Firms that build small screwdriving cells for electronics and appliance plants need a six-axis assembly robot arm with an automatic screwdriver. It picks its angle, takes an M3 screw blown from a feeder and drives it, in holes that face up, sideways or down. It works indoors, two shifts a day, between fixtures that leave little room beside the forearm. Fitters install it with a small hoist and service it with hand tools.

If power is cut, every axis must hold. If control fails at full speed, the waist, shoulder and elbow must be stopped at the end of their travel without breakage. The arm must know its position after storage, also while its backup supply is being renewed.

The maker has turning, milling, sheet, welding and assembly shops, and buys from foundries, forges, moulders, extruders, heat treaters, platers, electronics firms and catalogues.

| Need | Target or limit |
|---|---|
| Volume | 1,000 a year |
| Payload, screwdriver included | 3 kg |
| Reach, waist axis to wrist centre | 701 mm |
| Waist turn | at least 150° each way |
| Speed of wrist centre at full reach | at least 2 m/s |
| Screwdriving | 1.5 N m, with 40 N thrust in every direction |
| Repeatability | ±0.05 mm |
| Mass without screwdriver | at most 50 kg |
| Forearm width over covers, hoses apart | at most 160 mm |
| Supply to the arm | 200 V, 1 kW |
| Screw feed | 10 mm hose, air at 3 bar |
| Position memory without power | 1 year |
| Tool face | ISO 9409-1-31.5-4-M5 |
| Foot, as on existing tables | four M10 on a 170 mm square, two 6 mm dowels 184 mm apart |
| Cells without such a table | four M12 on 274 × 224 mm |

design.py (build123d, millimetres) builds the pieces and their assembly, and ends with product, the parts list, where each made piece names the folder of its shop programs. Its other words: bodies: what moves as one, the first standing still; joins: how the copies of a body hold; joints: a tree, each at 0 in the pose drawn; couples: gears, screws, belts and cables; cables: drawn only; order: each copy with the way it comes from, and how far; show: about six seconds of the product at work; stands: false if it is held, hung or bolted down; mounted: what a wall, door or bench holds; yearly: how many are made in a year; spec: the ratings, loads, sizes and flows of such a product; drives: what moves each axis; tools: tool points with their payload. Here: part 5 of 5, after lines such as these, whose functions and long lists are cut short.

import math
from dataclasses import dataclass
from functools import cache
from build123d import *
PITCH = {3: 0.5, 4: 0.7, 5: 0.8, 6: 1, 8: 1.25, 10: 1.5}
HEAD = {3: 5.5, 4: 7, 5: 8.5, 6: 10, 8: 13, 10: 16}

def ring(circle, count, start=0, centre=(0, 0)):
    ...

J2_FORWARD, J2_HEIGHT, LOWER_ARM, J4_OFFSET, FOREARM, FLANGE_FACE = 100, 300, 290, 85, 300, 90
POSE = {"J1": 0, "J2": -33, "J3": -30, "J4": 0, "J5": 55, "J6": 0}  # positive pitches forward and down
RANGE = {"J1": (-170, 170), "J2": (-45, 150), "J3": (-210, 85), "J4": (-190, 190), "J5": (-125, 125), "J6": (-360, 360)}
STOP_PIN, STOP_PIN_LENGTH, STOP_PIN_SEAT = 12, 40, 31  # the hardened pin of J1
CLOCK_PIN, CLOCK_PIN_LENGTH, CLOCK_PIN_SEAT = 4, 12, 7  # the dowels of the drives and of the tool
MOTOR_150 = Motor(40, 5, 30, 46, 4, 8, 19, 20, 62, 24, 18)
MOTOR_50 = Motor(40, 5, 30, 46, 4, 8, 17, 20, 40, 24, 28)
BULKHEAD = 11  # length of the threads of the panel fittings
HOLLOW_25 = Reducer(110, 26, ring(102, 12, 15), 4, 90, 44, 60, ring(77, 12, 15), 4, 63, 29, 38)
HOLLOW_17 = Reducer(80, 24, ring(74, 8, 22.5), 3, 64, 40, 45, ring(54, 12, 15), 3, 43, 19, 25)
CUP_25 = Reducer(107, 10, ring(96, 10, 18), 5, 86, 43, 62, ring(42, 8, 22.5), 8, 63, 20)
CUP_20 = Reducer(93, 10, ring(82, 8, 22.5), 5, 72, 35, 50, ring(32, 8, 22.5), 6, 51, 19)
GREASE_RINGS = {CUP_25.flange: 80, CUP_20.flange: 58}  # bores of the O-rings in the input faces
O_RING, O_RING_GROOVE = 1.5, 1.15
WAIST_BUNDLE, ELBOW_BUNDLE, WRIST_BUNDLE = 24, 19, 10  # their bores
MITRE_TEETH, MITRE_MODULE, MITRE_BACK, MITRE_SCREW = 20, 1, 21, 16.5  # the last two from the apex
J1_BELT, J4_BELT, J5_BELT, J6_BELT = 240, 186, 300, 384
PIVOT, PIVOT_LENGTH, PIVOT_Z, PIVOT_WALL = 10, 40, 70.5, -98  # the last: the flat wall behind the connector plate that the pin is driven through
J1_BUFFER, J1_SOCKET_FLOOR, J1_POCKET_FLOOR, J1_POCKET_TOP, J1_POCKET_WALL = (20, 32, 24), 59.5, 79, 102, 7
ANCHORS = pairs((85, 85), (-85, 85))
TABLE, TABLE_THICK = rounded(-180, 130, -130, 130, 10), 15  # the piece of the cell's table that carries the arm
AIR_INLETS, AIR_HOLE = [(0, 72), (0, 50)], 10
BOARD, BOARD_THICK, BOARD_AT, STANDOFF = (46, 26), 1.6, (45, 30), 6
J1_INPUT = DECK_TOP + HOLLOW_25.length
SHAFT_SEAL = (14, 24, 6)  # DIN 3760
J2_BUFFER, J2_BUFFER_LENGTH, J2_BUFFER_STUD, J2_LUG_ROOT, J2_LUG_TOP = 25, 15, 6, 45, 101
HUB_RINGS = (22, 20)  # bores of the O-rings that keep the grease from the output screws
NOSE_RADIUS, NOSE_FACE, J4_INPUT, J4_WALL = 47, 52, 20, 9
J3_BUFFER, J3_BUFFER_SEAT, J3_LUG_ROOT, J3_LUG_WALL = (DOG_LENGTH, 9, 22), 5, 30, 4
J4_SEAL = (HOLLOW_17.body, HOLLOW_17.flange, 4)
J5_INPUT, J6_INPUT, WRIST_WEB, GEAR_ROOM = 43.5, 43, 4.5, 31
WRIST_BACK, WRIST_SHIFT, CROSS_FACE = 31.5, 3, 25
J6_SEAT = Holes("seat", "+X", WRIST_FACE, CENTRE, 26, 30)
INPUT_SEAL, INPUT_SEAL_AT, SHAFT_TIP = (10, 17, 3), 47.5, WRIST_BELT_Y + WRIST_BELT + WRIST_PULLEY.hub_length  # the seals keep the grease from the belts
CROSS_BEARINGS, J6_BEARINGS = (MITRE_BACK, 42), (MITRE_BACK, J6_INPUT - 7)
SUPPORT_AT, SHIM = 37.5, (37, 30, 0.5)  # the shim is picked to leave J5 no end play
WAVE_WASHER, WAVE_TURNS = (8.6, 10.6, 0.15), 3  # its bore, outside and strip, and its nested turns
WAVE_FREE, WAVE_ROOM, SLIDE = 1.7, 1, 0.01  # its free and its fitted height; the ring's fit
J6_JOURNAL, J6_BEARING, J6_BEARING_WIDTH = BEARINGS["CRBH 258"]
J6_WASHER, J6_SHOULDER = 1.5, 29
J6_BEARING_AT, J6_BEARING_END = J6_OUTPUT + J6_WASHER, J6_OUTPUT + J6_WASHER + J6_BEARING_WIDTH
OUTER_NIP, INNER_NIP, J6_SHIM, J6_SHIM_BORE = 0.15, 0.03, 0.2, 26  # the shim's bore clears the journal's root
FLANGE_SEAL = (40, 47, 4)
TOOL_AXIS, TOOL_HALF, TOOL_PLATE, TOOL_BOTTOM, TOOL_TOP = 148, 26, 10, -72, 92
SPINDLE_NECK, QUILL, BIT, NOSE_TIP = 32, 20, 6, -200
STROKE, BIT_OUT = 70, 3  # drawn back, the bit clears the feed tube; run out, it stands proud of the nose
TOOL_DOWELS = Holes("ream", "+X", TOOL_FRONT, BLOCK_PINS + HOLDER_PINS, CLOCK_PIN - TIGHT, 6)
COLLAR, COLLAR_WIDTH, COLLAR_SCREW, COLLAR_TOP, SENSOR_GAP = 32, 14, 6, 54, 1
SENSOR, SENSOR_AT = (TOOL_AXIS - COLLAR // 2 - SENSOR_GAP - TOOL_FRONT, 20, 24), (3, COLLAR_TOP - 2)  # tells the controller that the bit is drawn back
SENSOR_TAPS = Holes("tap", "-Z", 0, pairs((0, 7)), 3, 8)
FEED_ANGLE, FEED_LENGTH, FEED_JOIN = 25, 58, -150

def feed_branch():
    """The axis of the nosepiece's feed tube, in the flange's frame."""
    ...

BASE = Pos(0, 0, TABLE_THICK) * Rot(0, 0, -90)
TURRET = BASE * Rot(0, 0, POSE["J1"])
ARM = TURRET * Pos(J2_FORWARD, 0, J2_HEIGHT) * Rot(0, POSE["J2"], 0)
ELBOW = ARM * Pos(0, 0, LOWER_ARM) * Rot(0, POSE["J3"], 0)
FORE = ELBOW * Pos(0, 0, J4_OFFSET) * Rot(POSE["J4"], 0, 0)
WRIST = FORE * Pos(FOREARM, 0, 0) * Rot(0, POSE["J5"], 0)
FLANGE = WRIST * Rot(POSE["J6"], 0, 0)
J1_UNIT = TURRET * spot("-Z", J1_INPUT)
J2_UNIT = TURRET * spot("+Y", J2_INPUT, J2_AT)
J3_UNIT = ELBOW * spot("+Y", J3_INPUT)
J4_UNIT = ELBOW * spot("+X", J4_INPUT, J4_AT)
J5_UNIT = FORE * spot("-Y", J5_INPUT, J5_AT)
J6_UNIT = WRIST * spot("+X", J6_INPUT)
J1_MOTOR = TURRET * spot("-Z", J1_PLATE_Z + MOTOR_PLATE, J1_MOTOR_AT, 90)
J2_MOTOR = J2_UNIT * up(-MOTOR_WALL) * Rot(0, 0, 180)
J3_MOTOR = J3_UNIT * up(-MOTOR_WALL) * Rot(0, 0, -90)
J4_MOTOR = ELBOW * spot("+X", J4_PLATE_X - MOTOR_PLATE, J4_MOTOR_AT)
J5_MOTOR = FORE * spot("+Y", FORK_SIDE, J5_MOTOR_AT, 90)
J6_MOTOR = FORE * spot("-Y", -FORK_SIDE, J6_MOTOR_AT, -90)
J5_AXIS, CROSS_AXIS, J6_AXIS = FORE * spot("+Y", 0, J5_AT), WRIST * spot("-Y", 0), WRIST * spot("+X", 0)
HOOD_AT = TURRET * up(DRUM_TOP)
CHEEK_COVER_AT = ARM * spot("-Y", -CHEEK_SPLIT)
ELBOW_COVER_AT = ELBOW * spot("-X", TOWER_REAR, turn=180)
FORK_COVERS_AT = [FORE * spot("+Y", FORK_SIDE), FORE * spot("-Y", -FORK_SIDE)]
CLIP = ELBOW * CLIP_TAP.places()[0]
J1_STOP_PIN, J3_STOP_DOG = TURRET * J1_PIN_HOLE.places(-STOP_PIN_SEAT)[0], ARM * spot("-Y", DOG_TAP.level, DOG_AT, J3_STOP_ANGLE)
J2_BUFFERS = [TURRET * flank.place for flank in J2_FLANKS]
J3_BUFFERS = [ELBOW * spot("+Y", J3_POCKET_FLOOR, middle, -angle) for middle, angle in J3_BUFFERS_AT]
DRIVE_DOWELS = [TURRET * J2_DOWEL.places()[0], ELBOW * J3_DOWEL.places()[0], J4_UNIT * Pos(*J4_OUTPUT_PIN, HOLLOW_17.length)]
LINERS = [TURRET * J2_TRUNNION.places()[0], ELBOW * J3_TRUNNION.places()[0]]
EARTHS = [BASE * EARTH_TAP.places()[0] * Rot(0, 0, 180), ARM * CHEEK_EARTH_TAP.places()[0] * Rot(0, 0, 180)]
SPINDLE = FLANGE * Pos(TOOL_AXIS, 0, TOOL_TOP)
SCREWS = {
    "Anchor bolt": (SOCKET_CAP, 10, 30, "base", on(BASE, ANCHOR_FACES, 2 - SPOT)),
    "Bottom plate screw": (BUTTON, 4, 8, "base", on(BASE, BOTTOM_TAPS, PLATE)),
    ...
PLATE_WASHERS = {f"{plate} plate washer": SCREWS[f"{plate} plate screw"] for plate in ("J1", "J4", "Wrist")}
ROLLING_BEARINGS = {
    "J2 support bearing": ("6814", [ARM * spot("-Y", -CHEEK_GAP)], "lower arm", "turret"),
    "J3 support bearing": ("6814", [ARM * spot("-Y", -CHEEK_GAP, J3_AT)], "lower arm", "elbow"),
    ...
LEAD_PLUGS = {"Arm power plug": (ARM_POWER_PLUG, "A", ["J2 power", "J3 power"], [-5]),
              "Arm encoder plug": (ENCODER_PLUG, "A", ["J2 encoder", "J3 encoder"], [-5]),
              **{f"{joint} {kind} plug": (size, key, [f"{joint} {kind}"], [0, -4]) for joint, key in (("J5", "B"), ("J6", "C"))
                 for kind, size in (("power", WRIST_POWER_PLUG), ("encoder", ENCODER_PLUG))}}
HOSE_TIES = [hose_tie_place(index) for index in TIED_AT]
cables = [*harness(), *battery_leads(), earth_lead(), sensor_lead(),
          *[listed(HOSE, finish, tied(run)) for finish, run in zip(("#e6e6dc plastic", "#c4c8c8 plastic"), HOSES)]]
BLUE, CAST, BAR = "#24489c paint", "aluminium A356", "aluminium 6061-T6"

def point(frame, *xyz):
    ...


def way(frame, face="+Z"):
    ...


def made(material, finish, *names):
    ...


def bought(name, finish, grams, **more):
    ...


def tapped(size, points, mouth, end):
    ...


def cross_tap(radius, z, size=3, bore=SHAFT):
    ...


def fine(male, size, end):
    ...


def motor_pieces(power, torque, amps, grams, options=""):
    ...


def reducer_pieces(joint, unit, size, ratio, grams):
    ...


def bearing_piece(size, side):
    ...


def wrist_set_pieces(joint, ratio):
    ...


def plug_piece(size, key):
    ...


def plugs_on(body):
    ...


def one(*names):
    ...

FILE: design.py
def each(name, count):
    return [f"{name}-{k + 1}" for k in range(count)]


def motor_parts(power, copy=1, parts=("stator", "brake", "encoder")):
    return [f"{power} motor {part}-{copy}" for part in parts]


def whole_motor(power, copy=1):
    return motor_parts(power, copy, ("stator", "rotor", "brake", "encoder"))


def parts_of(joint, *parts):
    return [f"{joint} {part}-1" for part in parts]


def bearing(name, copy=1):
    return [f"{name} outer ring-{copy}", f"{name} inner ring-{copy}"]


def put(copies, frame=None, face="+Z", travel=60):
    return {"put": copies, **({"from": way(frame, face), "travel": travel} if frame else {})}


def steer(copies, frame, *moves):
    """A step of several straight moves, given in a link's frame from the place outward."""
    return {"put": copies, "path": [list((frame * Pos(*move)).position - frame.position) for move in moves]}


def drive_in(name, travel=None):
    """The steps that drive these screws home: one for each way that they point."""
    _, _, length, _, places = SCREWS[name]
    ways = {}
    for copy, place in zip(each(name, len(places)), places):
        ways.setdefault(tuple(round(v, 4) + 0 for v in way(place)), (place, []))[1].append(copy)
    return [put(copies, place, travel=travel or length + 25) for place, copies in ways.values()]


def group(name, frame, face, travel, *steps):
    """Builds the steps on the bench, then fits the whole."""
    return [{"group": name, "steps": list(steps)}, put([f"@{name}"], frame, face, travel)]


def clamp_plate(plate, travel):
    """Each screw of a motor plate takes its washer on the bench, and goes in with it."""
    return [step for k, place in enumerate(SCREWS[f"{plate} plate screw"][-1], 1)
            for step in group(f"{plate} plate screw {k}", place, "+Z", travel, put([f"{plate} plate screw-{k}"]), put([f"{plate} plate washer-{k}"], place, "-Z", 20))]


def wind(belt):
    """The endless belt is slipped over its pulleys with the motor slid in, before the cables pass through it."""
    return {"put": one(belt), "in_place": "wound"}


HAT_PARTS = ("circular spline", "flexspline", "wave generator", "cross roller ring", "reducer cover")
CUP_PARTS = ("circular spline", "flexspline", "cross roller ring", "output hub")


def hollow_reducer_steps(joint, frame, pulley_screw_name):
    return [put(parts_of(joint, *HAT_PARTS)), put(parts_of(joint, "pulley"), frame, "-Z", 30), *drive_in(pulley_screw_name),
            put(parts_of(joint, "guide tube"), frame, "+Z", 100), *drive_in(f"{joint} tube screw with thread lock")]


def belt_motor_steps(joint, frame, motor, plate, pulley, set_screw_name):
    return [put([plate]), put(motor, frame, "-Z", 40), *drive_in(f"{joint} motor screw"), put([pulley], frame, "+Z", 40), *drive_in(set_screw_name)]


def direct_drive_steps(joint, frame, motor, seal):
    return [put(parts_of(joint, "motor flange")), put([seal], frame, "-Z", 20), put(motor, frame, "-Z", 45),
            *drive_in(f"{joint} motor screw with thread seal"),
            put(parts_of(joint, "wave generator"), frame, "+Z", 40), *drive_in(f"{joint} shaft screw with thread lock"),
            put(parts_of(joint, "O-ring"), frame, "+Z", 40), put(parts_of(joint, *CUP_PARTS), frame, "+Z", 50),
            *drive_in(f"{joint} keeper screw"), *drive_in(f"{joint} outlet plug with thread seal")]


def fit(name, places, travel=20):
    """One step for each copy, along its own z."""
    return [put([copy], place, "+Z", travel) for copy, place in zip(each(name, len(places)), places)]


def cartridge_steps(cartridge, name, frame, shaft, gear, set_screw_name):
    """The outer bearing is pressed onto the shaft first; as both go in, an anvil backs the inner ring of the other."""
    return [put(one(cartridge)), put(bearing(name, 1), frame, "-Z", 15),
            *group(f"{name} on its shaft", frame, "+Z", 50, put([shaft]), put(bearing(name, 2), frame, "-Z", 45)),
            put(one(gear), frame, "-Z", 25), *drive_in(set_screw_name)]


def hinge(name, on_body, moves, frame, face="+Z", xyz=(0, 0, 0)):
    limits = {"range": [end - POSE[name] for end in RANGE[name]]} if name in RANGE else {}
    return {"name": name, "type": "hinge", "on": on_body, "moves": moves, "at": point(frame, *xyz), "axis": way(frame, face), **limits}


def reduces(joint, follower, ratio, output="flexspline"):
    return {"follows": follower, "drive": joint, "ratio": ratio, "between": parts_of(joint, "wave generator", output), "unit": True}


def drive(joint, power, copy, rated, peak, speed, **more):
    return {"joint": joint, "by": motor_parts(power, copy, ("stator", "rotor")), "rated": rated, "peak": peak, "speed": speed, "brake": True, **more}


def go_to(seconds, *angles):
    return {"move": {joint: angle - POSE[joint] for joint, angle in zip(POSE, angles)}, "seconds": seconds}


SPINDLE_NAME = f"screwdriver spindle 48 V 120 W with encoders: gear motor 1.5 N m at 600 rpm, 3 N m peak, and linear actuator {STROKE} mm 40 N"
pieces = {
    **made("cast iron", BLUE, "Base"),
    **made(CAST, BLUE, "Turret", "Lower arm", "Support cheek", "Elbow housing", "Forearm", "Wrist housing",
           "Turret cover", "Cheek cover", "Elbow cover", "Forearm cover"),
    **made(BAR, BLUE, "J2 motor flange", "Nose cap", "Nose ring", "Arm tie"),
    **made(BAR, "aluminium", "J3 motor flange", "J5 input cap", "Support cap", "Cross cartridge", "J6 cartridge",
           "J1 pulley", "J1 motor pulley", "J4 pulley", "J4 motor pulley", "Wrist pulley", "Tool plate", "Guide block", "Spindle holder", "Table plate"),
    **made("steel C45", "steel", "Mitre shaft", "Cross shaft", "J5 input shaft", "J5 carrier", "J5 clamp ring", "J6 clamp ring", "J6 bearing washer"),
    **made("alloy steel 42CrMo4", "blackened steel", "Tool flange"),
    **made("acetal (POM)", "white plastic", "J1 guide tube", "J4 guide tube", "Trunnion liner"),
    **made("structural steel S355", "zinc steel", "J1 stop rocker", "J3 stop dog"),
    **made("mild steel S235", "zinc steel", "J1 motor plate", "J4 motor plate", "Wrist motor plate"),
    **made("steel DC01", "zinc steel", "Bottom plate", "Battery shelf", "Cable clamp"),
    **made("steel DC01", BLUE, "Connector plate", "Fork plate"),
    **made("rubber NBR", "black rubber", "Turret gasket", "Cheek gasket", "Elbow gasket", "Forearm gasket", "Connector gasket"),
    **made("FR4", "green plastic", "Battery board"),
    **motor_pieces("400 W", 1.27, 2.5, 1700, ", flying leads"), **motor_pieces("200 W", 0.64, 1.6, 1350, ", flying leads"),
    **motor_pieces("150 W", 0.48, 1.6, 800, f", shaft cut to {MOTOR_150.reach}"),
    **motor_pieces("50 W", 0.16, 0.6, 600, f", flying leads, shaft cut to {MOTOR_50.reach}"),
    **reducer_pieces("J1", HOLLOW_25, 25, 100, (900, 150, 280, 440, 330)), **reducer_pieces("J2", CUP_25, 25, 160, (770, 70, 210, 290, 160)),
    **reducer_pieces("J3", CUP_20, 20, 120, (550, 36, 130, 170, 94)), **reducer_pieces("J4", HOLLOW_17, 17, 80, (430, 70, 120, 210, 170)),
    **wrist_set_pieces("J5", 80), **wrist_set_pieces("J6", 50),
    **{f"{name} {side} ring": bearing_piece(size, side) for name, (size, *_) in ROLLING_BEARINGS.items() for side in ("outer", "inner")},
    **{name: {"bought": f"{standard} M{size}x{length}"} for name, (standard, size, length, *_) in SCREWS.items()},
    **{f"{joint} belt": bought(f"toothed belt HTD {length}-{pitch}M-{width}, {pitch} mm pitch", "black rubber",
                               round(length * width * pitch / 1250), material="rubber")
       for joint, length, pitch, width in (("J1", J1_BELT, 5, 10), ("J4", J4_BELT, 3, 6), ("J5", J5_BELT, 3, 6), ("J6", J6_BELT, 3, 6))},
    # One catalogue gear, drawn twice so that the teeth mesh with both set screws on their flats
    **{f"{name} mitre gear": bought(f"case-hardened mitre gear module 1, 20 teeth, bore 8, set screw {place}", "blackened steel", 16, material="steel",
                                    threads=cross_tap(8, MITRE_SCREW))
       for name, place in (("Cross", "at a space"), ("J6", "at a tooth"))},
    **{f"{name} O-ring": {"bought": f"ORING {GREASE_RINGS[unit.flange]}x{O_RING}"} for name, unit in (("J2", CUP_25), ("J3", CUP_20))},
    **{f"{name} cartridge O-ring": {"bought": f"ORING {bore}x{O_RING}"} for name, bore in (("Cross", GEAR_ROOM), ("J6", J6_SEAT.d))},
    **{f"{name} hub O-ring": {"bought": f"ORING {bore}x{O_RING}"} for name, bore in zip(("J2", "J3"), HUB_RINGS)},
    **{name: bought("NBR shaft seal {} x {} x {}".format(*sizes), "black rubber", grams, material="rubber NBR")
       for name, sizes, grams in (("Motor shaft seal", SHAFT_SEAL, 3), ("J4 seal", J4_SEAL, 12), ("Flange seal", FLANGE_SEAL, 3),
                                  ("Wrist shaft seal", INPUT_SEAL, 1))},
    **{name: {"bought": f"ISO7089 M{size}"} for name, (_, size, *_) in PLATE_WASHERS.items()},
    "Anchor washer": {"bought": "ISO7089 M10"},
    "Standoff": {"bought": f"STANDOFF M3x{STANDOFF}"},
    "Shelf washer": {"bought": "ISO7089 M3"},
    "Clinch nut": {"bought": "CLINCH M3"},
    "Earth terminal": bought("toothed ring terminal M4 for 1.5 mm2", "brass", 1, material="brass"),
    "Clamp pad": bought("self-adhesive foam strip 10 x 5, cut to 48", "black rubber", 0.5, material="foam"),
    "Clip nut": {"bought": "CLINCH M4"},
    "Stop pin": bought(f"hardened dowel pin ISO 8734 {STOP_PIN} x {STOP_PIN_LENGTH}", "steel", 35, material="steel"),
    **{f"{joint} stop buffer": bought("polyurethane rubber buffer, 92 Shore A, {} x {} x {}".format(*sizes), BLUE, grams, material="rubber")
       for joint, sizes, grams in (("J1", J1_BUFFER, 18), ("J3", J3_BUFFER, 5))},
    "J2 stop buffer": bought(f"polyurethane rubber buffer, 92 Shore A, {J2_BUFFER} x {J2_BUFFER_LENGTH}, on a steel plate with an M6 stud", BLUE, 16,
                             material="rubber", threads=[{"male": True, "d": J2_BUFFER_STUD, "pitch": PITCH[J2_BUFFER_STUD], "from": [0, 0, 0], "to": [0, 0, -10]}]),
    **{name: {"bought": f"ISO2338 {CLOCK_PIN}x{CLOCK_PIN_LENGTH}"} for name in ("Drive dowel", "Mount dowel")},
    "Support shim": bought("precision shim ring {1} x {0} x {2}, picked in steps of 0.05".format(*SHIM), "steel", 1.4, material="steel"),
    "J6 bearing shim": bought(f"precision shim ring {J6_SHIM_BORE} x {J6_SHOULDER} x {J6_SHIM}, picked in steps of 0.01", "steel", 0.2, material="steel"),
    "J5 wave washer": bought("nested wave washer {} x {} x {}".format(*WAVE_WASHER) + f", {WAVE_TURNS} turns, free height {WAVE_FREE}, 40 N at {WAVE_ROOM}",
                             "steel", 0.1, material="spring steel", flexible=True),
    **{f"{name} harness clip": bought(f"lined P-clip for a {bore} mm bundle", "black plastic", round(bore / 8, 1), material="PA6")
       for name, bore in (("Waist", WAIST_BUNDLE), ("Elbow", ELBOW_BUNDLE), ("Wrist", WRIST_BUNDLE))},
    **{name: plug_piece(size, key) for name, (size, key, *_) in LEAD_PLUGS.items()},
    "Hose tie": bought("cable tie 4.6 wide", "white plastic", 0.6, material="PA6"),
    "Quill sensor": bought("inductive proximity switch 24 V with lamp, flush, 2 mm range, {} x {} x {}".format(*SENSOR), "#d8dce0 plastic", 25,
                           threads=tapped(SENSOR_TAPS.d, SENSOR_TAPS.points, 0, SENSOR_TAPS.depth)),
    "Quill collar": bought(f"set collar DIN 705 A {QUILL}", "blackened steel", 52, material="steel",
                           threads=cross_tap(COLLAR / 2, COLLAR_WIDTH / 2, COLLAR_SCREW, QUILL)),
    "Core plug": bought("core plug DIN 443 30", BLUE, 8, material="steel"),
    "Hub cap": bought("NBR end cap 48 x 5", BLUE, 4, material="rubber NBR"),
    "Cell clip": bought("twin clip for two AA cells", "black plastic", 4, material="PA6"),
    "Power connector": bought("keyed heavy-duty connector with snap-in cartridges, 36 poles and earth, 250 V 10 A", "black paint", 150),
    "Signal connector": bought("keyed heavy-duty connector with snap-in cartridges, 48 poles and screen, 50 V 5 A", "black paint", 150),
    "Air union": bought("bulkhead union M10 x 1 for 4 mm air tube", "brass", 14, threads=fine(True, AIR_HOLE, -BULKHEAD)),
    "Union nut": bought("lock nut M10 x 1", "brass", 2, threads=fine(False, AIR_HOLE, 3)),
    "User socket": bought("keyed panel socket M16 x 1, 10 poles 24 V 2 A", "chrome", 22, threads=fine(True, 16, -BULKHEAD)),
    "Socket nut": bought("lock nut M16 x 1", "chrome", 3, threads=fine(False, 16, 3)),
    "Hose coupling": bought("quick coupling for the screw feed hose", "aluminium", 35),
    "Spindle plug": bought("keyed round plug, 12 poles 60 V 5 A", "aluminium", 40),
    "Rocker pin": {"bought": f"ISO2338 {PIVOT}x{PIVOT_LENGTH}"},
    "Base dowel": {"bought": "ISO2338 6x16"},
    "Tool dowel": {"bought": "ISO2338 5x10"},
    "Backup cell": bought("lithium cell ER14505 3.6 V 2.4 Ah, with leads and keyed plug", "blue plastic", 19),
    "Hose clip": bought("twin hose clip for 10 mm hose", "grey plastic", 5, material="PA6"),
    "Screwdriver spindle": bought(SPINDLE_NAME, "aluminium", 900, threads=tapped(4, ring(46, 4, 45), 0, 10)),
    "Screwdriver quill": bought(SPINDLE_NAME, "blackened steel", 180),
    "Screwdriver bit": bought(SPINDLE_NAME, "blackened steel", 40),
    "Nosepiece": bought("screw feed nosepiece with sprung jaws, for M3 screws", "blackened steel", 170, material="steel"),
}
for name in ("J2 output screw", "Grease plug with thread seal", "Tie screw", "Cheek cover screw with thread lock", "Forearm cover screw with thread lock"):
    pieces[name]["finish"] = BLUE
pieces["Anchor bolt"]["finish"] = "zinc steel"

bodies = {
    "base": one("Table plate", "Base"),
    "turret": [*one("Turret", "Stop pin", "J1 belt", "J1 motor plate", "Turret gasket", "Turret cover"), *each("J2 stop buffer", 2),
               *one("J2 motor flange", "Motor shaft seal", "J2 O-ring", "Drive dowel", "Trunnion liner"), "Waist harness clip-2", *plugs_on("turret"),
               *parts_of("J1", "flexspline", "cross roller ring", "reducer cover"), *parts_of("J2", "circular spline", "cross roller ring"),
               *motor_parts("400 W", 1), *motor_parts("400 W", 2)],
    "J1 input": one("J1 wave generator", "J1 pulley"),
    "J1 rotor": one("400 W motor rotor", "J1 motor pulley"),
    "J2 rotor": ["400 W motor rotor-2", "J2 wave generator-1"],
    "lower arm": [*one("Lower arm", "Arm tie", "Support cheek", "Cheek gasket", "Cheek cover", "Hub cap", "J3 stop dog"), "Earth terminal-2",
                  *one("J2 hub O-ring", "J3 hub O-ring"), *each("Core plug", 2), *each("Cable clamp", 2), *each("Clamp pad", 2),
                  *parts_of("J2", "flexspline", "output hub"), *parts_of("J3", "flexspline", "output hub")],
    "elbow": [*one("Elbow housing", "J3 motor flange", "J3 O-ring", "J4 seal", "J4 belt", "J4 motor plate", "Elbow harness clip", "Wrist harness clip",
                   "Elbow gasket", "Elbow cover", "User socket", "Hose clip"), *each("J3 stop buffer", 2), *plugs_on("elbow"),
              "Motor shaft seal-2", "Drive dowel-2", "Trunnion liner-2", "Air union-3", "Air union-4", "Union nut-3", "Union nut-4", "Socket nut-1",
              *parts_of("J3", "circular spline", "cross roller ring"),
              *parts_of("J4", "flexspline", "cross roller ring", "reducer cover"), *motor_parts("200 W"), *motor_parts("150 W")],
    "J3 rotor": one("200 W motor rotor", "J3 wave generator"),
    "J4 input": one("J4 wave generator", "J4 pulley"),
    "J4 rotor": one("150 W motor rotor", "J4 motor pulley"),
    "forearm": [*one("Forearm", "J4 circular spline", "J4 guide tube", "Fork plate", "J5 belt", "J6 belt", "J5 input cap", "Support cap", "Support shim"),
                *each("Wrist motor plate", 2), *each("Forearm gasket", 2), *each("Forearm cover", 2), "Drive dowel-3", "Wrist shaft seal-1", "Wrist harness clip-2",
                *parts_of("J5", "circular spline", "carrier"), *motor_parts("50 W", 1), *motor_parts("50 W", 2), *plugs_on("forearm")],
    "J5 input": one("J5 input shaft", "J5 wave generator", "Wrist pulley"),
    "J5 rotor": ["50 W motor rotor-1", "Wrist pulley-3"],
    "J6 rotor": ["50 W motor rotor-2", "Wrist pulley-4"],
    "wrist": [*one("Wrist housing", "Cross cartridge", "Cross cartridge O-ring", "Nose cap", "Nose ring", "Flange seal"), "Wrist shaft seal-2",
              *parts_of("J5", "flexspline", "clamp ring", "wave washer"), *parts_of("J6", "cartridge", "cartridge O-ring", "circular spline")],
    "J6 cross shaft": ["Cross shaft-1", "Cross mitre gear-1", "Wrist pulley-2"],
    "J6 input": one("Mitre shaft", "J6 mitre gear", "J6 wave generator"),
    "flange": [*one("Tool flange", "Tool dowel", "Tool plate", "Guide block", "Spindle holder", "Screwdriver spindle", "Nosepiece", "Quill sensor"),
               *each("Mount dowel", 4), *parts_of("J6", "flexspline", "bearing washer", "bearing shim", "clamp ring")],
    "quill": one("Screwdriver quill", "Quill collar"),
    "bit": one("Screwdriver bit"),
}
for copy, (body, _) in zip(each("Hose tie", len(HOSE_TIES)), HOSE_TIES):
    bodies[body].append(copy)
for name, (*_, body, places) in (SCREWS | PLATE_WASHERS).items():
    bodies[body] += each(name, len(places))
for name, (_, places, outer_body, inner_body) in ROLLING_BEARINGS.items():
    bodies[outer_body] += each(f"{name} outer ring", len(places))
    bodies[inner_body] += each(f"{name} inner ring", len(places))

pressed = [
    ("J2 support bearing outer ring-1", "Support cheek-1"), ("J2 support bearing inner ring-1", "Turret-1"),
    ("J3 support bearing inner ring-1", "Elbow housing-1"),
    ("J5 main bearing outer ring-1", "Wrist housing-1"), ("J5 main bearing inner ring-1", "J5 carrier-1"),
    ("J5 support bearing outer ring-1", "Support cap-1"), ("J5 support bearing inner ring-1", "Cross cartridge-1"),
    ("J5 cap bearing outer ring-1", "J5 input cap-1"), ("J5 cap bearing inner ring-1", "J5 input shaft-1"),
    ("J5 hub bearing inner ring-1", "J5 input shaft-1"),
    ("J6 output bearing outer ring-1", "Nose cap-1"), ("J6 output bearing inner ring-1", "Tool flange-1"),
    *[(f"{name} {side} ring-{k}", seat) for k in (1, 2) for name, side, seat in (
        ("Cross shaft bearing", "outer", "Cross cartridge-1"), ("Cross shaft bearing", "inner", "Cross shaft-1"),
        ("J6 shaft bearing", "outer", "J6 cartridge-1"), ("J6 shaft bearing", "inner", "Mitre shaft-1"))],
    ("Motor shaft seal-1", "J2 motor flange-1"), ("Motor shaft seal-2", "J3 motor flange-1"), ("J4 seal-1", "Elbow housing-1"),
    ("Wrist shaft seal-1", "J5 input cap-1"), ("Wrist shaft seal-2", "Cross cartridge-1"), ("Flange seal-1", "Nose ring-1"),
    *[(post, "Battery shelf-1") for post in each("Standoff", 2) + each("Clinch nut", 2) + one("Clip nut")],
    ("Stop pin-1", "Turret-1"), ("Rocker pin-1", "Base-1"), ("Trunnion liner-1", "Turret-1"), ("Trunnion liner-2", "Elbow housing-1"),
    ("Drive dowel-1", "Turret-1"), ("Drive dowel-2", "Elbow housing-1"), ("Drive dowel-3", "J4 circular spline-1"),
    ("Hub cap-1", "Lower arm-1"), ("J4 pulley-1", "J4 wave generator-1"),
    *[(pin, "Table plate-1") for pin in each("Base dowel", 2)], *[(pin, "Tool plate-1") for pin in each("Mount dowel", 4)],
]
glued = [
    *[(plug, "Lower arm-1") for plug in each("Core plug", 2)], *zip(each("Clamp pad", 2), each("Cable clamp", 2)),
    *[(buffer, "Base-1") for buffer in each("J1 stop buffer", 2)], *[(buffer, "Elbow housing-1") for buffer in each("J3 stop buffer", 2)],
    ("J3 support bearing outer ring-1", "Support cheek-1"),
]

# In service, the wrist belts and the motors of J1, J4, J5 and J6 lie under one cover each, and the cells come out with the connector plate, on the
# harness's loop. For a new J1 belt the cartridges are unclipped from the connectors and drawn up through the tube; for a new J4 belt the wrist's four
# plugs in the elbow are parted, and for a wrist motor its two in the forearm. The J2 and J3 drives come out as cartridges, with the lower arm off
# their hub. The tool comes off whole, by four screws.
order = [
    put(one("Table plate")), put(each("Base dowel", 2), BASE, "+Z", 20),
    *group("base", BASE, "+Z", 20,
           put(one("Base")), put(each("J1 stop buffer", 2), BASE, "+Z", 40), put(one("J1 stop rocker"), BASE, "+Z", 55),
           put(one("Rocker pin"), BASE, "-X", 100),
           *group("turret", BASE, "+Z", 80,
                  put(one("Turret")), put(one("Stop pin"), J1_STOP_PIN, "+Z", 35), *fit("J2 stop buffer", J2_BUFFERS, 15),
                  put(one("Drive dowel"), DRIVE_DOWELS[0]), put(one("Trunnion liner"), LINERS[0]), *drive_in("Lifting hole plug with thread seal"),
                  *group("J1 reducer", TURRET, "-Z", 60, *hollow_reducer_steps("J1", J1_UNIT, "J1 pulley screw with thread lock")),
                  *drive_in("J1 reducer screw")),
           *drive_in("J1 output screw", 80), put(one("Bottom plate"), BASE, "-Z", 20), *drive_in("Bottom plate screw")),
    *[{"put": [f"{name}-{k + 1}"], "path": [[0, 0, 35], point(Pos(0, 0, -TABLE_THICK) * BASE, *at, 0)]}
      for name in ("Anchor washer", "Anchor bolt") for k, at in enumerate(ANCHORS)],
    {"put": ["Waist harness clip-2"], "path": [[0, 0, 10], point(Pos(0, 0, -TABLE_THICK) * TURRET, -40, 15, 0), [0, 0, 100]]},
    *drive_in("Turret clip screw with thread lock", 100),
    *group("J1 motor", TURRET, "+Z", 140,
           *belt_motor_steps("J1", J1_MOTOR, whole_motor("400 W", 1), "J1 motor plate-1", "J1 motor pulley-1", "J1 motor set screw with thread lock")),
    wind("J1 belt"), *clamp_plate("J1", 110),
    *group("J2 drive", TURRET, "+Y", 170, *direct_drive_steps("J2", J2_UNIT, whole_motor("400 W", 2), "Motor shaft seal-1")),
    *drive_in("J2 reducer screw"),
    *group("lower arm", ARM, "+Y", 40,
           put(one("Lower arm")), put(each("Core plug", 2), ARM, "-Y", 20), put(one("J3 stop dog"), ARM, "-Y", 20), *drive_in("Stop dog screw with thread lock"),
           put(one("J2 hub O-ring", "J3 hub O-ring"), ARM, "-Y", 25)),
    *drive_in("J2 output screw"),
    *group("elbow", ARM, "-Y", 40,
           put(one("Elbow housing")), *fit("J3 stop buffer", J3_BUFFERS), put(["Drive dowel-2"], DRIVE_DOWELS[1]), put(["Trunnion liner-2"], LINERS[1]),
           put(["User socket-1", "Air union-3", "Air union-4"], ELBOW, "+Z", 20),
           *[steer([nut], ELBOW, (0, 0, -12), (-80, -15, 0)) for nut in ("Socket nut-1", "Union nut-3", "Union nut-4")],
           *group("J3 drive", ELBOW, "+Y", 150, *direct_drive_steps("J3", J3_UNIT, whole_motor("200 W"), "Motor shaft seal-2")),
           *drive_in("J3 reducer screw"),
           *group("J4 reducer", ELBOW, "+X", 80, *hollow_reducer_steps("J4", J4_UNIT, "J4 pulley set screw with thread lock"),
                  put(["Drive dowel-3"], DRIVE_DOWELS[2], "+Z", 20)),
           *drive_in("J4 reducer screw"), put(one("J4 seal"), ELBOW, "+X", 30),
           *group("J4 motor", ELBOW, "-X", 90,
                  *belt_motor_steps("J4", J4_MOTOR, whole_motor("150 W"), "J4 motor plate-1", "J4 motor pulley-1", "J4 motor set screw with thread lock")),
           wind("J4 belt"), *clamp_plate("J4", 70),
           put(one("Elbow harness clip", "Wrist harness clip"), ELBOW, "-X", 100), *drive_in("Elbow clip screw with thread lock", 100)),
    *drive_in("J3 output screw"), *drive_in("Grease plug with thread seal"), put(one("Hub cap"), ARM, "+Y", 20),
    put(one("Arm tie"), ARM, "-Y", 180),
    *group("support cheek", ARM, "-Y", 40,
           put(one("Support cheek")), put(bearing("J2 support bearing"), ARM, "+Y", 20), put(bearing("J3 support bearing"), ARM, "+Y", 20)),
    *drive_in("Tie screw"),
    put(one("Forearm"), FORE, "+X", 40), *drive_in("J4 output screw", 290),
    steer(["Wrist harness clip-2"], FORE, (0, 15, 0), (30, 0, 0), (0, 80, 0)), *drive_in("Forearm clip screw with thread lock", 100),
    put(one("Fork plate"), FORE, "+X", 140), *drive_in("Fork plate screw with thread lock", 140),
    # On the bench the main bearing is pressed onto the carrier by its inner ring, and then into the wrist by its outer ring.
    {"group": "wrist", "steps": [
        put(one("Wrist housing")), *group("J5 bearing", J5_AXIS, "+Z", 20, put(one("J5 carrier")), put(bearing("J5 main bearing"), J5_AXIS, "-Z", 15)),
        *drive_in("Wrist grease plug with thread seal"),
        put(one("Cross cartridge O-ring"), CROSS_AXIS, "+Z", 20), put(one("J6 cartridge O-ring"), J6_AXIS, "+Z", 20)]},
    steer(["@wrist"], FORE, (0, -WRIST_SHIFT, 0), (100, 0, 0)),
    *group("J5 cup", J5_AXIS, "+Z", 50,
           put(one("J5 clamp ring")), put(one("J5 wave washer"), J5_AXIS, "+Z", 15), put(one("J5 flexspline"), J5_AXIS, "-Z", 35)),
    *drive_in("J5 output screw", 80), put(one("J5 circular spline"), J5_AXIS, "+Z", 25),
    *group("J5 input", J5_AXIS, "+Z", 45,
           put(one("J5 input cap")), put(bearing("J5 cap bearing"), J5_AXIS, "-Z", 15), put(one("Wrist shaft seal"), J5_AXIS, "-Z", 15),
           put(one("J5 input shaft"), J5_AXIS, "-Z", 30), put(one("J5 wave generator"), J5_AXIS, "-Z", 35), *drive_in("J5 generator set screw with thread lock"),
           put(bearing("J5 hub bearing"), J5_AXIS, "-Z", 15), *drive_in("J5 outlet plug with thread seal")),
    *drive_in("J5 reducer screw"), *drive_in("J5 cap screw"), put(one("Wrist pulley"), J5_AXIS, "+Z", 20), *drive_in("J5 input set screw with thread lock"),
    *group("cross shaft", CROSS_AXIS, "+Z", 60,
           *cartridge_steps("Cross cartridge", "Cross shaft bearing", CROSS_AXIS, "Cross shaft-1", "Cross mitre gear",
                            "Cross gear set screw with thread lock"), put(["Wrist shaft seal-2"], CROSS_AXIS, "+Z", 25)),
    *drive_in("Cross cartridge screw"),
    *group("support cap", CROSS_AXIS, "+Z", 35,
           put(one("Support cap")), put(one("Support shim"), CROSS_AXIS, "-Z", 20), put(bearing("J5 support bearing"), CROSS_AXIS, "-Z", 20)),
    *drive_in("Support cap screw"), put(["Wrist pulley-2"], CROSS_AXIS, "+Z", 20), *drive_in("J6 cross shaft set screw with thread lock"),

    *group("J6 drive", J6_AXIS, "+Z", 50,
           *cartridge_steps("J6 cartridge", "J6 shaft bearing", J6_AXIS, "Mitre shaft-1", "J6 mitre gear", "J6 gear set screw with thread lock"),
           put(one("J6 wave generator"), J6_AXIS, "+Z", 25), *drive_in("J6 generator set screw with thread lock"),
           put(one("J6 circular spline"), J6_AXIS, "+Z", 25), *drive_in("J6 reducer screw"),
           put(one("Nose cap"), J6_AXIS, "+Z", 25), *drive_in("J6 outlet plug with thread seal")),
    *group("J6 output", J6_AXIS, "+Z", 45,
           put(one("Tool flange")), *group("nose ring", J6_AXIS, "-Z", 30, put(one("Nose ring")), put(one("Flange seal"), J6_AXIS, "+Z", 15)),
           put(one("J6 bearing shim"), J6_AXIS, "-Z", 20), put(bearing("J6 output bearing"), J6_AXIS, "-Z", 20), put(one("J6 bearing washer"), J6_AXIS, "-Z", 15),
           put(one("J6 flexspline"), J6_AXIS, "-Z", 15), put(one("J6 clamp ring"), J6_AXIS, "-Z", 30), *drive_in("J6 output screw")),
    *drive_in("Nose screw"),
    *group("J5 motor", J5_MOTOR, "+Z", 110,
           *belt_motor_steps("J5", J5_MOTOR, whole_motor("50 W", 1), "Wrist motor plate-1", "Wrist pulley-3", "J5 rotor set screw with thread lock")),
    *group("J6 motor", J6_MOTOR, "+Z", 110,
           *belt_motor_steps("J6", J6_MOTOR, whole_motor("50 W", 2), "Wrist motor plate-2", "Wrist pulley-4", "J6 rotor set screw with thread lock")),
    wind("J5 belt"), wind("J6 belt"), *clamp_plate("Wrist", 35),
    put(plugs_on("turret"), TURRET, "+Z", 80), put(plugs_on("elbow"), ELBOW, "-X", 80), put(plugs_on("forearm"), FORE, "+Y", 20),
    *[step for k in (1, 2) for step in group(f"clamp {k}", ARM, "-Y", 20, put([f"Cable clamp-{k}"]), put([f"Clamp pad-{k}"], ARM, "+Y", 15))],
    *drive_in("Cable clamp screw"),
    *fit("Earth terminal", EARTHS, 80), *drive_in("Earth screw", 80), *drive_in("Cheek earth screw"),
    put(one("Connector gasket"), BASE, "-X", 20),
    *group("connector plate", BASE, "-X", 110,
           put(one("Connector plate")), put(each("Air union", 2), BASE, "-X", 20), put(each("Union nut", 2), BASE, "+X", 20),
           *group("battery", BASE, "+X", 30,
                  put(one("Battery shelf")), put(each("Standoff", 2) + each("Clinch nut", 2) + one("Clip nut"), BASE, "-Z", 15)),
           put(each("Shelf washer", 2), BASE, "+X", 100), *drive_in("Shelf screw with thread seal", 100),
           put(one("Battery board"), BASE, "+Z", 20), *drive_in("Board screw"),
           put(one("Cell clip"), BASE, "+Z", 25), *drive_in("Cell clip screw with thread lock"), put(each("Backup cell", 2), BASE, "+X", 70),
           put(one("Waist harness clip"), BASE, "+Z", 30), *drive_in("Base clip screw with thread lock"),
           put(one("Power connector", "Signal connector"), BASE, "-X", 35), *drive_in("Connector screw with thread seal")),
    *drive_in("Connector plate screw with thread lock"),
    put(one("Turret gasket"), HOOD_AT, "+Z", 45), put(one("Turret cover"), HOOD_AT, "+Z", 45), *drive_in("Turret cover screw with thread lock"),
    put(one("Cheek gasket"), CHEEK_COVER_AT, "+Z", 25), put(one("Cheek cover"), CHEEK_COVER_AT, "+Z", 25), *drive_in("Cheek cover screw with thread lock"),
    put(one("Elbow gasket"), ELBOW_COVER_AT, "+Z", 60), put(one("Elbow cover"), ELBOW_COVER_AT, "+Z", 60),
    *drive_in("Elbow cover screw with thread lock"), put(one("Hose clip"), CLIP, "+Z", 20), *drive_in("Hose clip screw with thread lock"),
    *[put([f"{name}-{k + 1}"], frame, "+Z", 25) for k, frame in enumerate(FORK_COVERS_AT) for name in ("Forearm gasket", "Forearm cover")],
    *drive_in("Forearm cover screw with thread lock"),
    put(one("Tool dowel"), FLANGE, "+X", 15),
    *group("screwdriver", FLANGE, "+X", 20,
           put(one("Tool plate")), put(each("Mount dowel", 4), FLANGE, "+X", 15), put(one("Guide block"), FLANGE, "+X", 20), *drive_in("Guide block screw"),
           # The spindle is screwed to its holder on the bench. The block's counterbore lets it down clear of the holder's dowels.
           {"group": "spindle", "steps": [
               put(one("Spindle holder")), put(one("Screwdriver spindle", "Screwdriver quill", "Screwdriver bit"), FLANGE, "+Z", 240),
               *drive_in("Spindle screw"), put(one("Quill collar"), FLANGE, "-Z", 200), *drive_in("Collar set screw with thread lock")]},
           steer(["@spindle"], FLANGE, (CLOCK_PIN_LENGTH - TOOL_DOWELS.depth + 0.5, 0, 0), (0, 0, 240)), *drive_in("Holder screw"),
           put(one("Quill sensor"), FLANGE, "+Y", 40), *drive_in("Sensor screw"),
           put(one("Nosepiece"), FLANGE, "-Z", 150), *drive_in("Nosepiece screw")),
    *drive_in("Tool plate screw", 100),
    put(one("Hose coupling", "Spindle plug"), BASE, "+Z", 40), {"put": each("Hose tie", len(HOSE_TIES)), "in_place": "tied"},
]

product = {
    "name": "Six-axis assembly robot arm with screwdriver",
    "yearly": 1000,
    "pieces": pieces,
    "bodies": bodies,
    "joins": [*[[a, b, "press"] for a, b in pressed], *[[a, b, "glue"] for a, b in glued],
              ["Trunnion liner-1", "Turret-1", "snap"], ["Trunnion liner-2", "Elbow housing-1", "snap"],
              *[[cell, "Cell clip-1", "clamp"] for cell in each("Backup cell", 2)]],
    "joints": [
        hinge("J1", "base", "turret", TURRET, xyz=(0, 0, J1_INPUT - HOLLOW_25.thick)),
        hinge("J2", "turret", "lower arm", ARM, "+Y"),
        hinge("J3", "lower arm", "elbow", ELBOW, "+Y"),
        hinge("J4", "elbow", "forearm", FORE, "+X", (J4_INPUT + HOLLOW_17.thick, 0, 0)),
        hinge("J5", "forearm", "wrist", WRIST, "+Y"),
        hinge("J6", "wrist", "flange", FLANGE, "+X", (J6_BEARING_AT + J6_BEARING_WIDTH / 2, 0, 0)),
        {"name": "feed", "type": "slide", "on": "flange", "moves": "quill", "at": point(SPINDLE, 0, 0, 0), "axis": way(SPINDLE, "-Z"), "range": [0, STROKE]},
        hinge("bit", "quill", "bit", SPINDLE, "-Z"),
        hinge("J1 input", "turret", "J1 input", J1_UNIT, "-Z"), hinge("J1 rotor", "turret", "J1 rotor", J1_MOTOR, "-Z"),
        hinge("J2 rotor", "turret", "J2 rotor", J2_MOTOR), hinge("J3 rotor", "elbow", "J3 rotor", J3_MOTOR),
        hinge("J4 input", "elbow", "J4 input", J4_UNIT), hinge("J4 rotor", "elbow", "J4 rotor", J4_MOTOR),
        hinge("J5 input", "forearm", "J5 input", J5_UNIT, "-Z"), hinge("J5 rotor", "forearm", "J5 rotor", J5_MOTOR),
        hinge("J6 input", "wrist", "J6 input", J6_UNIT), hinge("J6 cross shaft", "wrist", "J6 cross shaft", CROSS_AXIS, xyz=(0, 0, CROSS_BEARINGS[1])),
        hinge("J6 rotor", "forearm", "J6 rotor", J6_MOTOR),
    ],
    "couples": [
        # J1 and J4 hold the flexspline and turn the circular spline, which adds one to the catalogue's ratio.
        reduces("J1", "J1 input", -101), reduces("J2", "J2 rotor", -160), reduces("J3", "J3 rotor", 120),
        reduces("J4", "J4 input", 81, "circular spline"), reduces("J5", "J5 input", -80), reduces("J6", "J6 input", -50),
        {"follows": "J6 cross shaft", "drive": "J6 input", "ratio": -1, "between": one("Cross mitre gear", "J6 mitre gear")},
        {"follows": "J1 rotor", "drive": "J1 input", "between": one("J1 motor pulley", "J1 pulley"), "belt": "J1 belt-1"},
        {"follows": "J4 rotor", "drive": "J4 input", "between": one("J4 motor pulley", "J4 pulley"), "belt": "J4 belt-1"},
        {"follows": "J5 rotor", "drive": "J5 input", "between": ["Wrist pulley-3", "Wrist pulley-1"], "belt": "J5 belt-1"},
        # The J6 belt crosses the J5 axis, so its rotor also makes one turn for each of J5; that share stands only under drives
        {"follows": "J6 rotor", "drive": "J6 cross shaft", "between": ["Wrist pulley-4", "Wrist pulley-2"], "belt": "J6 belt-1"},
    ],
    "drives": [
        drive("J1", "400 W", 1, 85, 200, 210), drive("J2", "400 W", 2, 87, 220, 180), drive("J3", "200 W", 1, 50, 110, 225),
        drive("J4", "150 W", 1, 17, 50, 375), drive("J5", "50 W", 1, 8.7, 26, 375), drive("J6", "50 W", 2, 5.3, 16, 500, **{"with": "J5"}),
        {"joint": "feed", "by": one("Screwdriver spindle", "Screwdriver quill"), "rated": 40, "peak": 60, "speed": 250},
        {"joint": "bit", "by": one("Screwdriver quill", "Screwdriver bit"), "rated": 1.5, "peak": 3, "speed": 3600},
    ],
    "tools": [{"on": "Tool flange-1", "at": point(FLANGE, FLANGE_FACE, 0, 0), "payload_kg": 3}],
    "cables": cables,
    "order": order,
    "show": [
        go_to(1.2, -35, 66, -46, 0, -20, 0),
        {"move": {"feed": STROKE, "bit": 1080}, "seconds": 0.8},
        {"move": {"feed": 0}, "seconds": 0.4},
        go_to(1.3, 40, 20, -5, -50, -30, 100),
        {"move": {"feed": STROKE, "bit": 2160}, "seconds": 0.8},
        {"move": {"feed": 0}, "seconds": 0.4},
        go_to(1.2, *POSE.values()),
    ],
    "stands": False,
    "mounted": one("Table plate"),
    "spec": {"grams": 50400,  # the arm's 45 kg, the table plate's 3.2, and the screwdriver's 2.2, which is an estimate
             "volts": 200, "watts": 1000,
             "flows": [{"of": "air", "bar": 3, "in": point(FLANGE * feed_branch(), 0, 0, FEED_LENGTH - 2), "out": point(FLANGE, TOOL_AXIS, 0, NOSE_TIP + 2),
                        "open": {"feed": 0}, "bore": HEAD[3]}]},  # the way of a blown screw
}
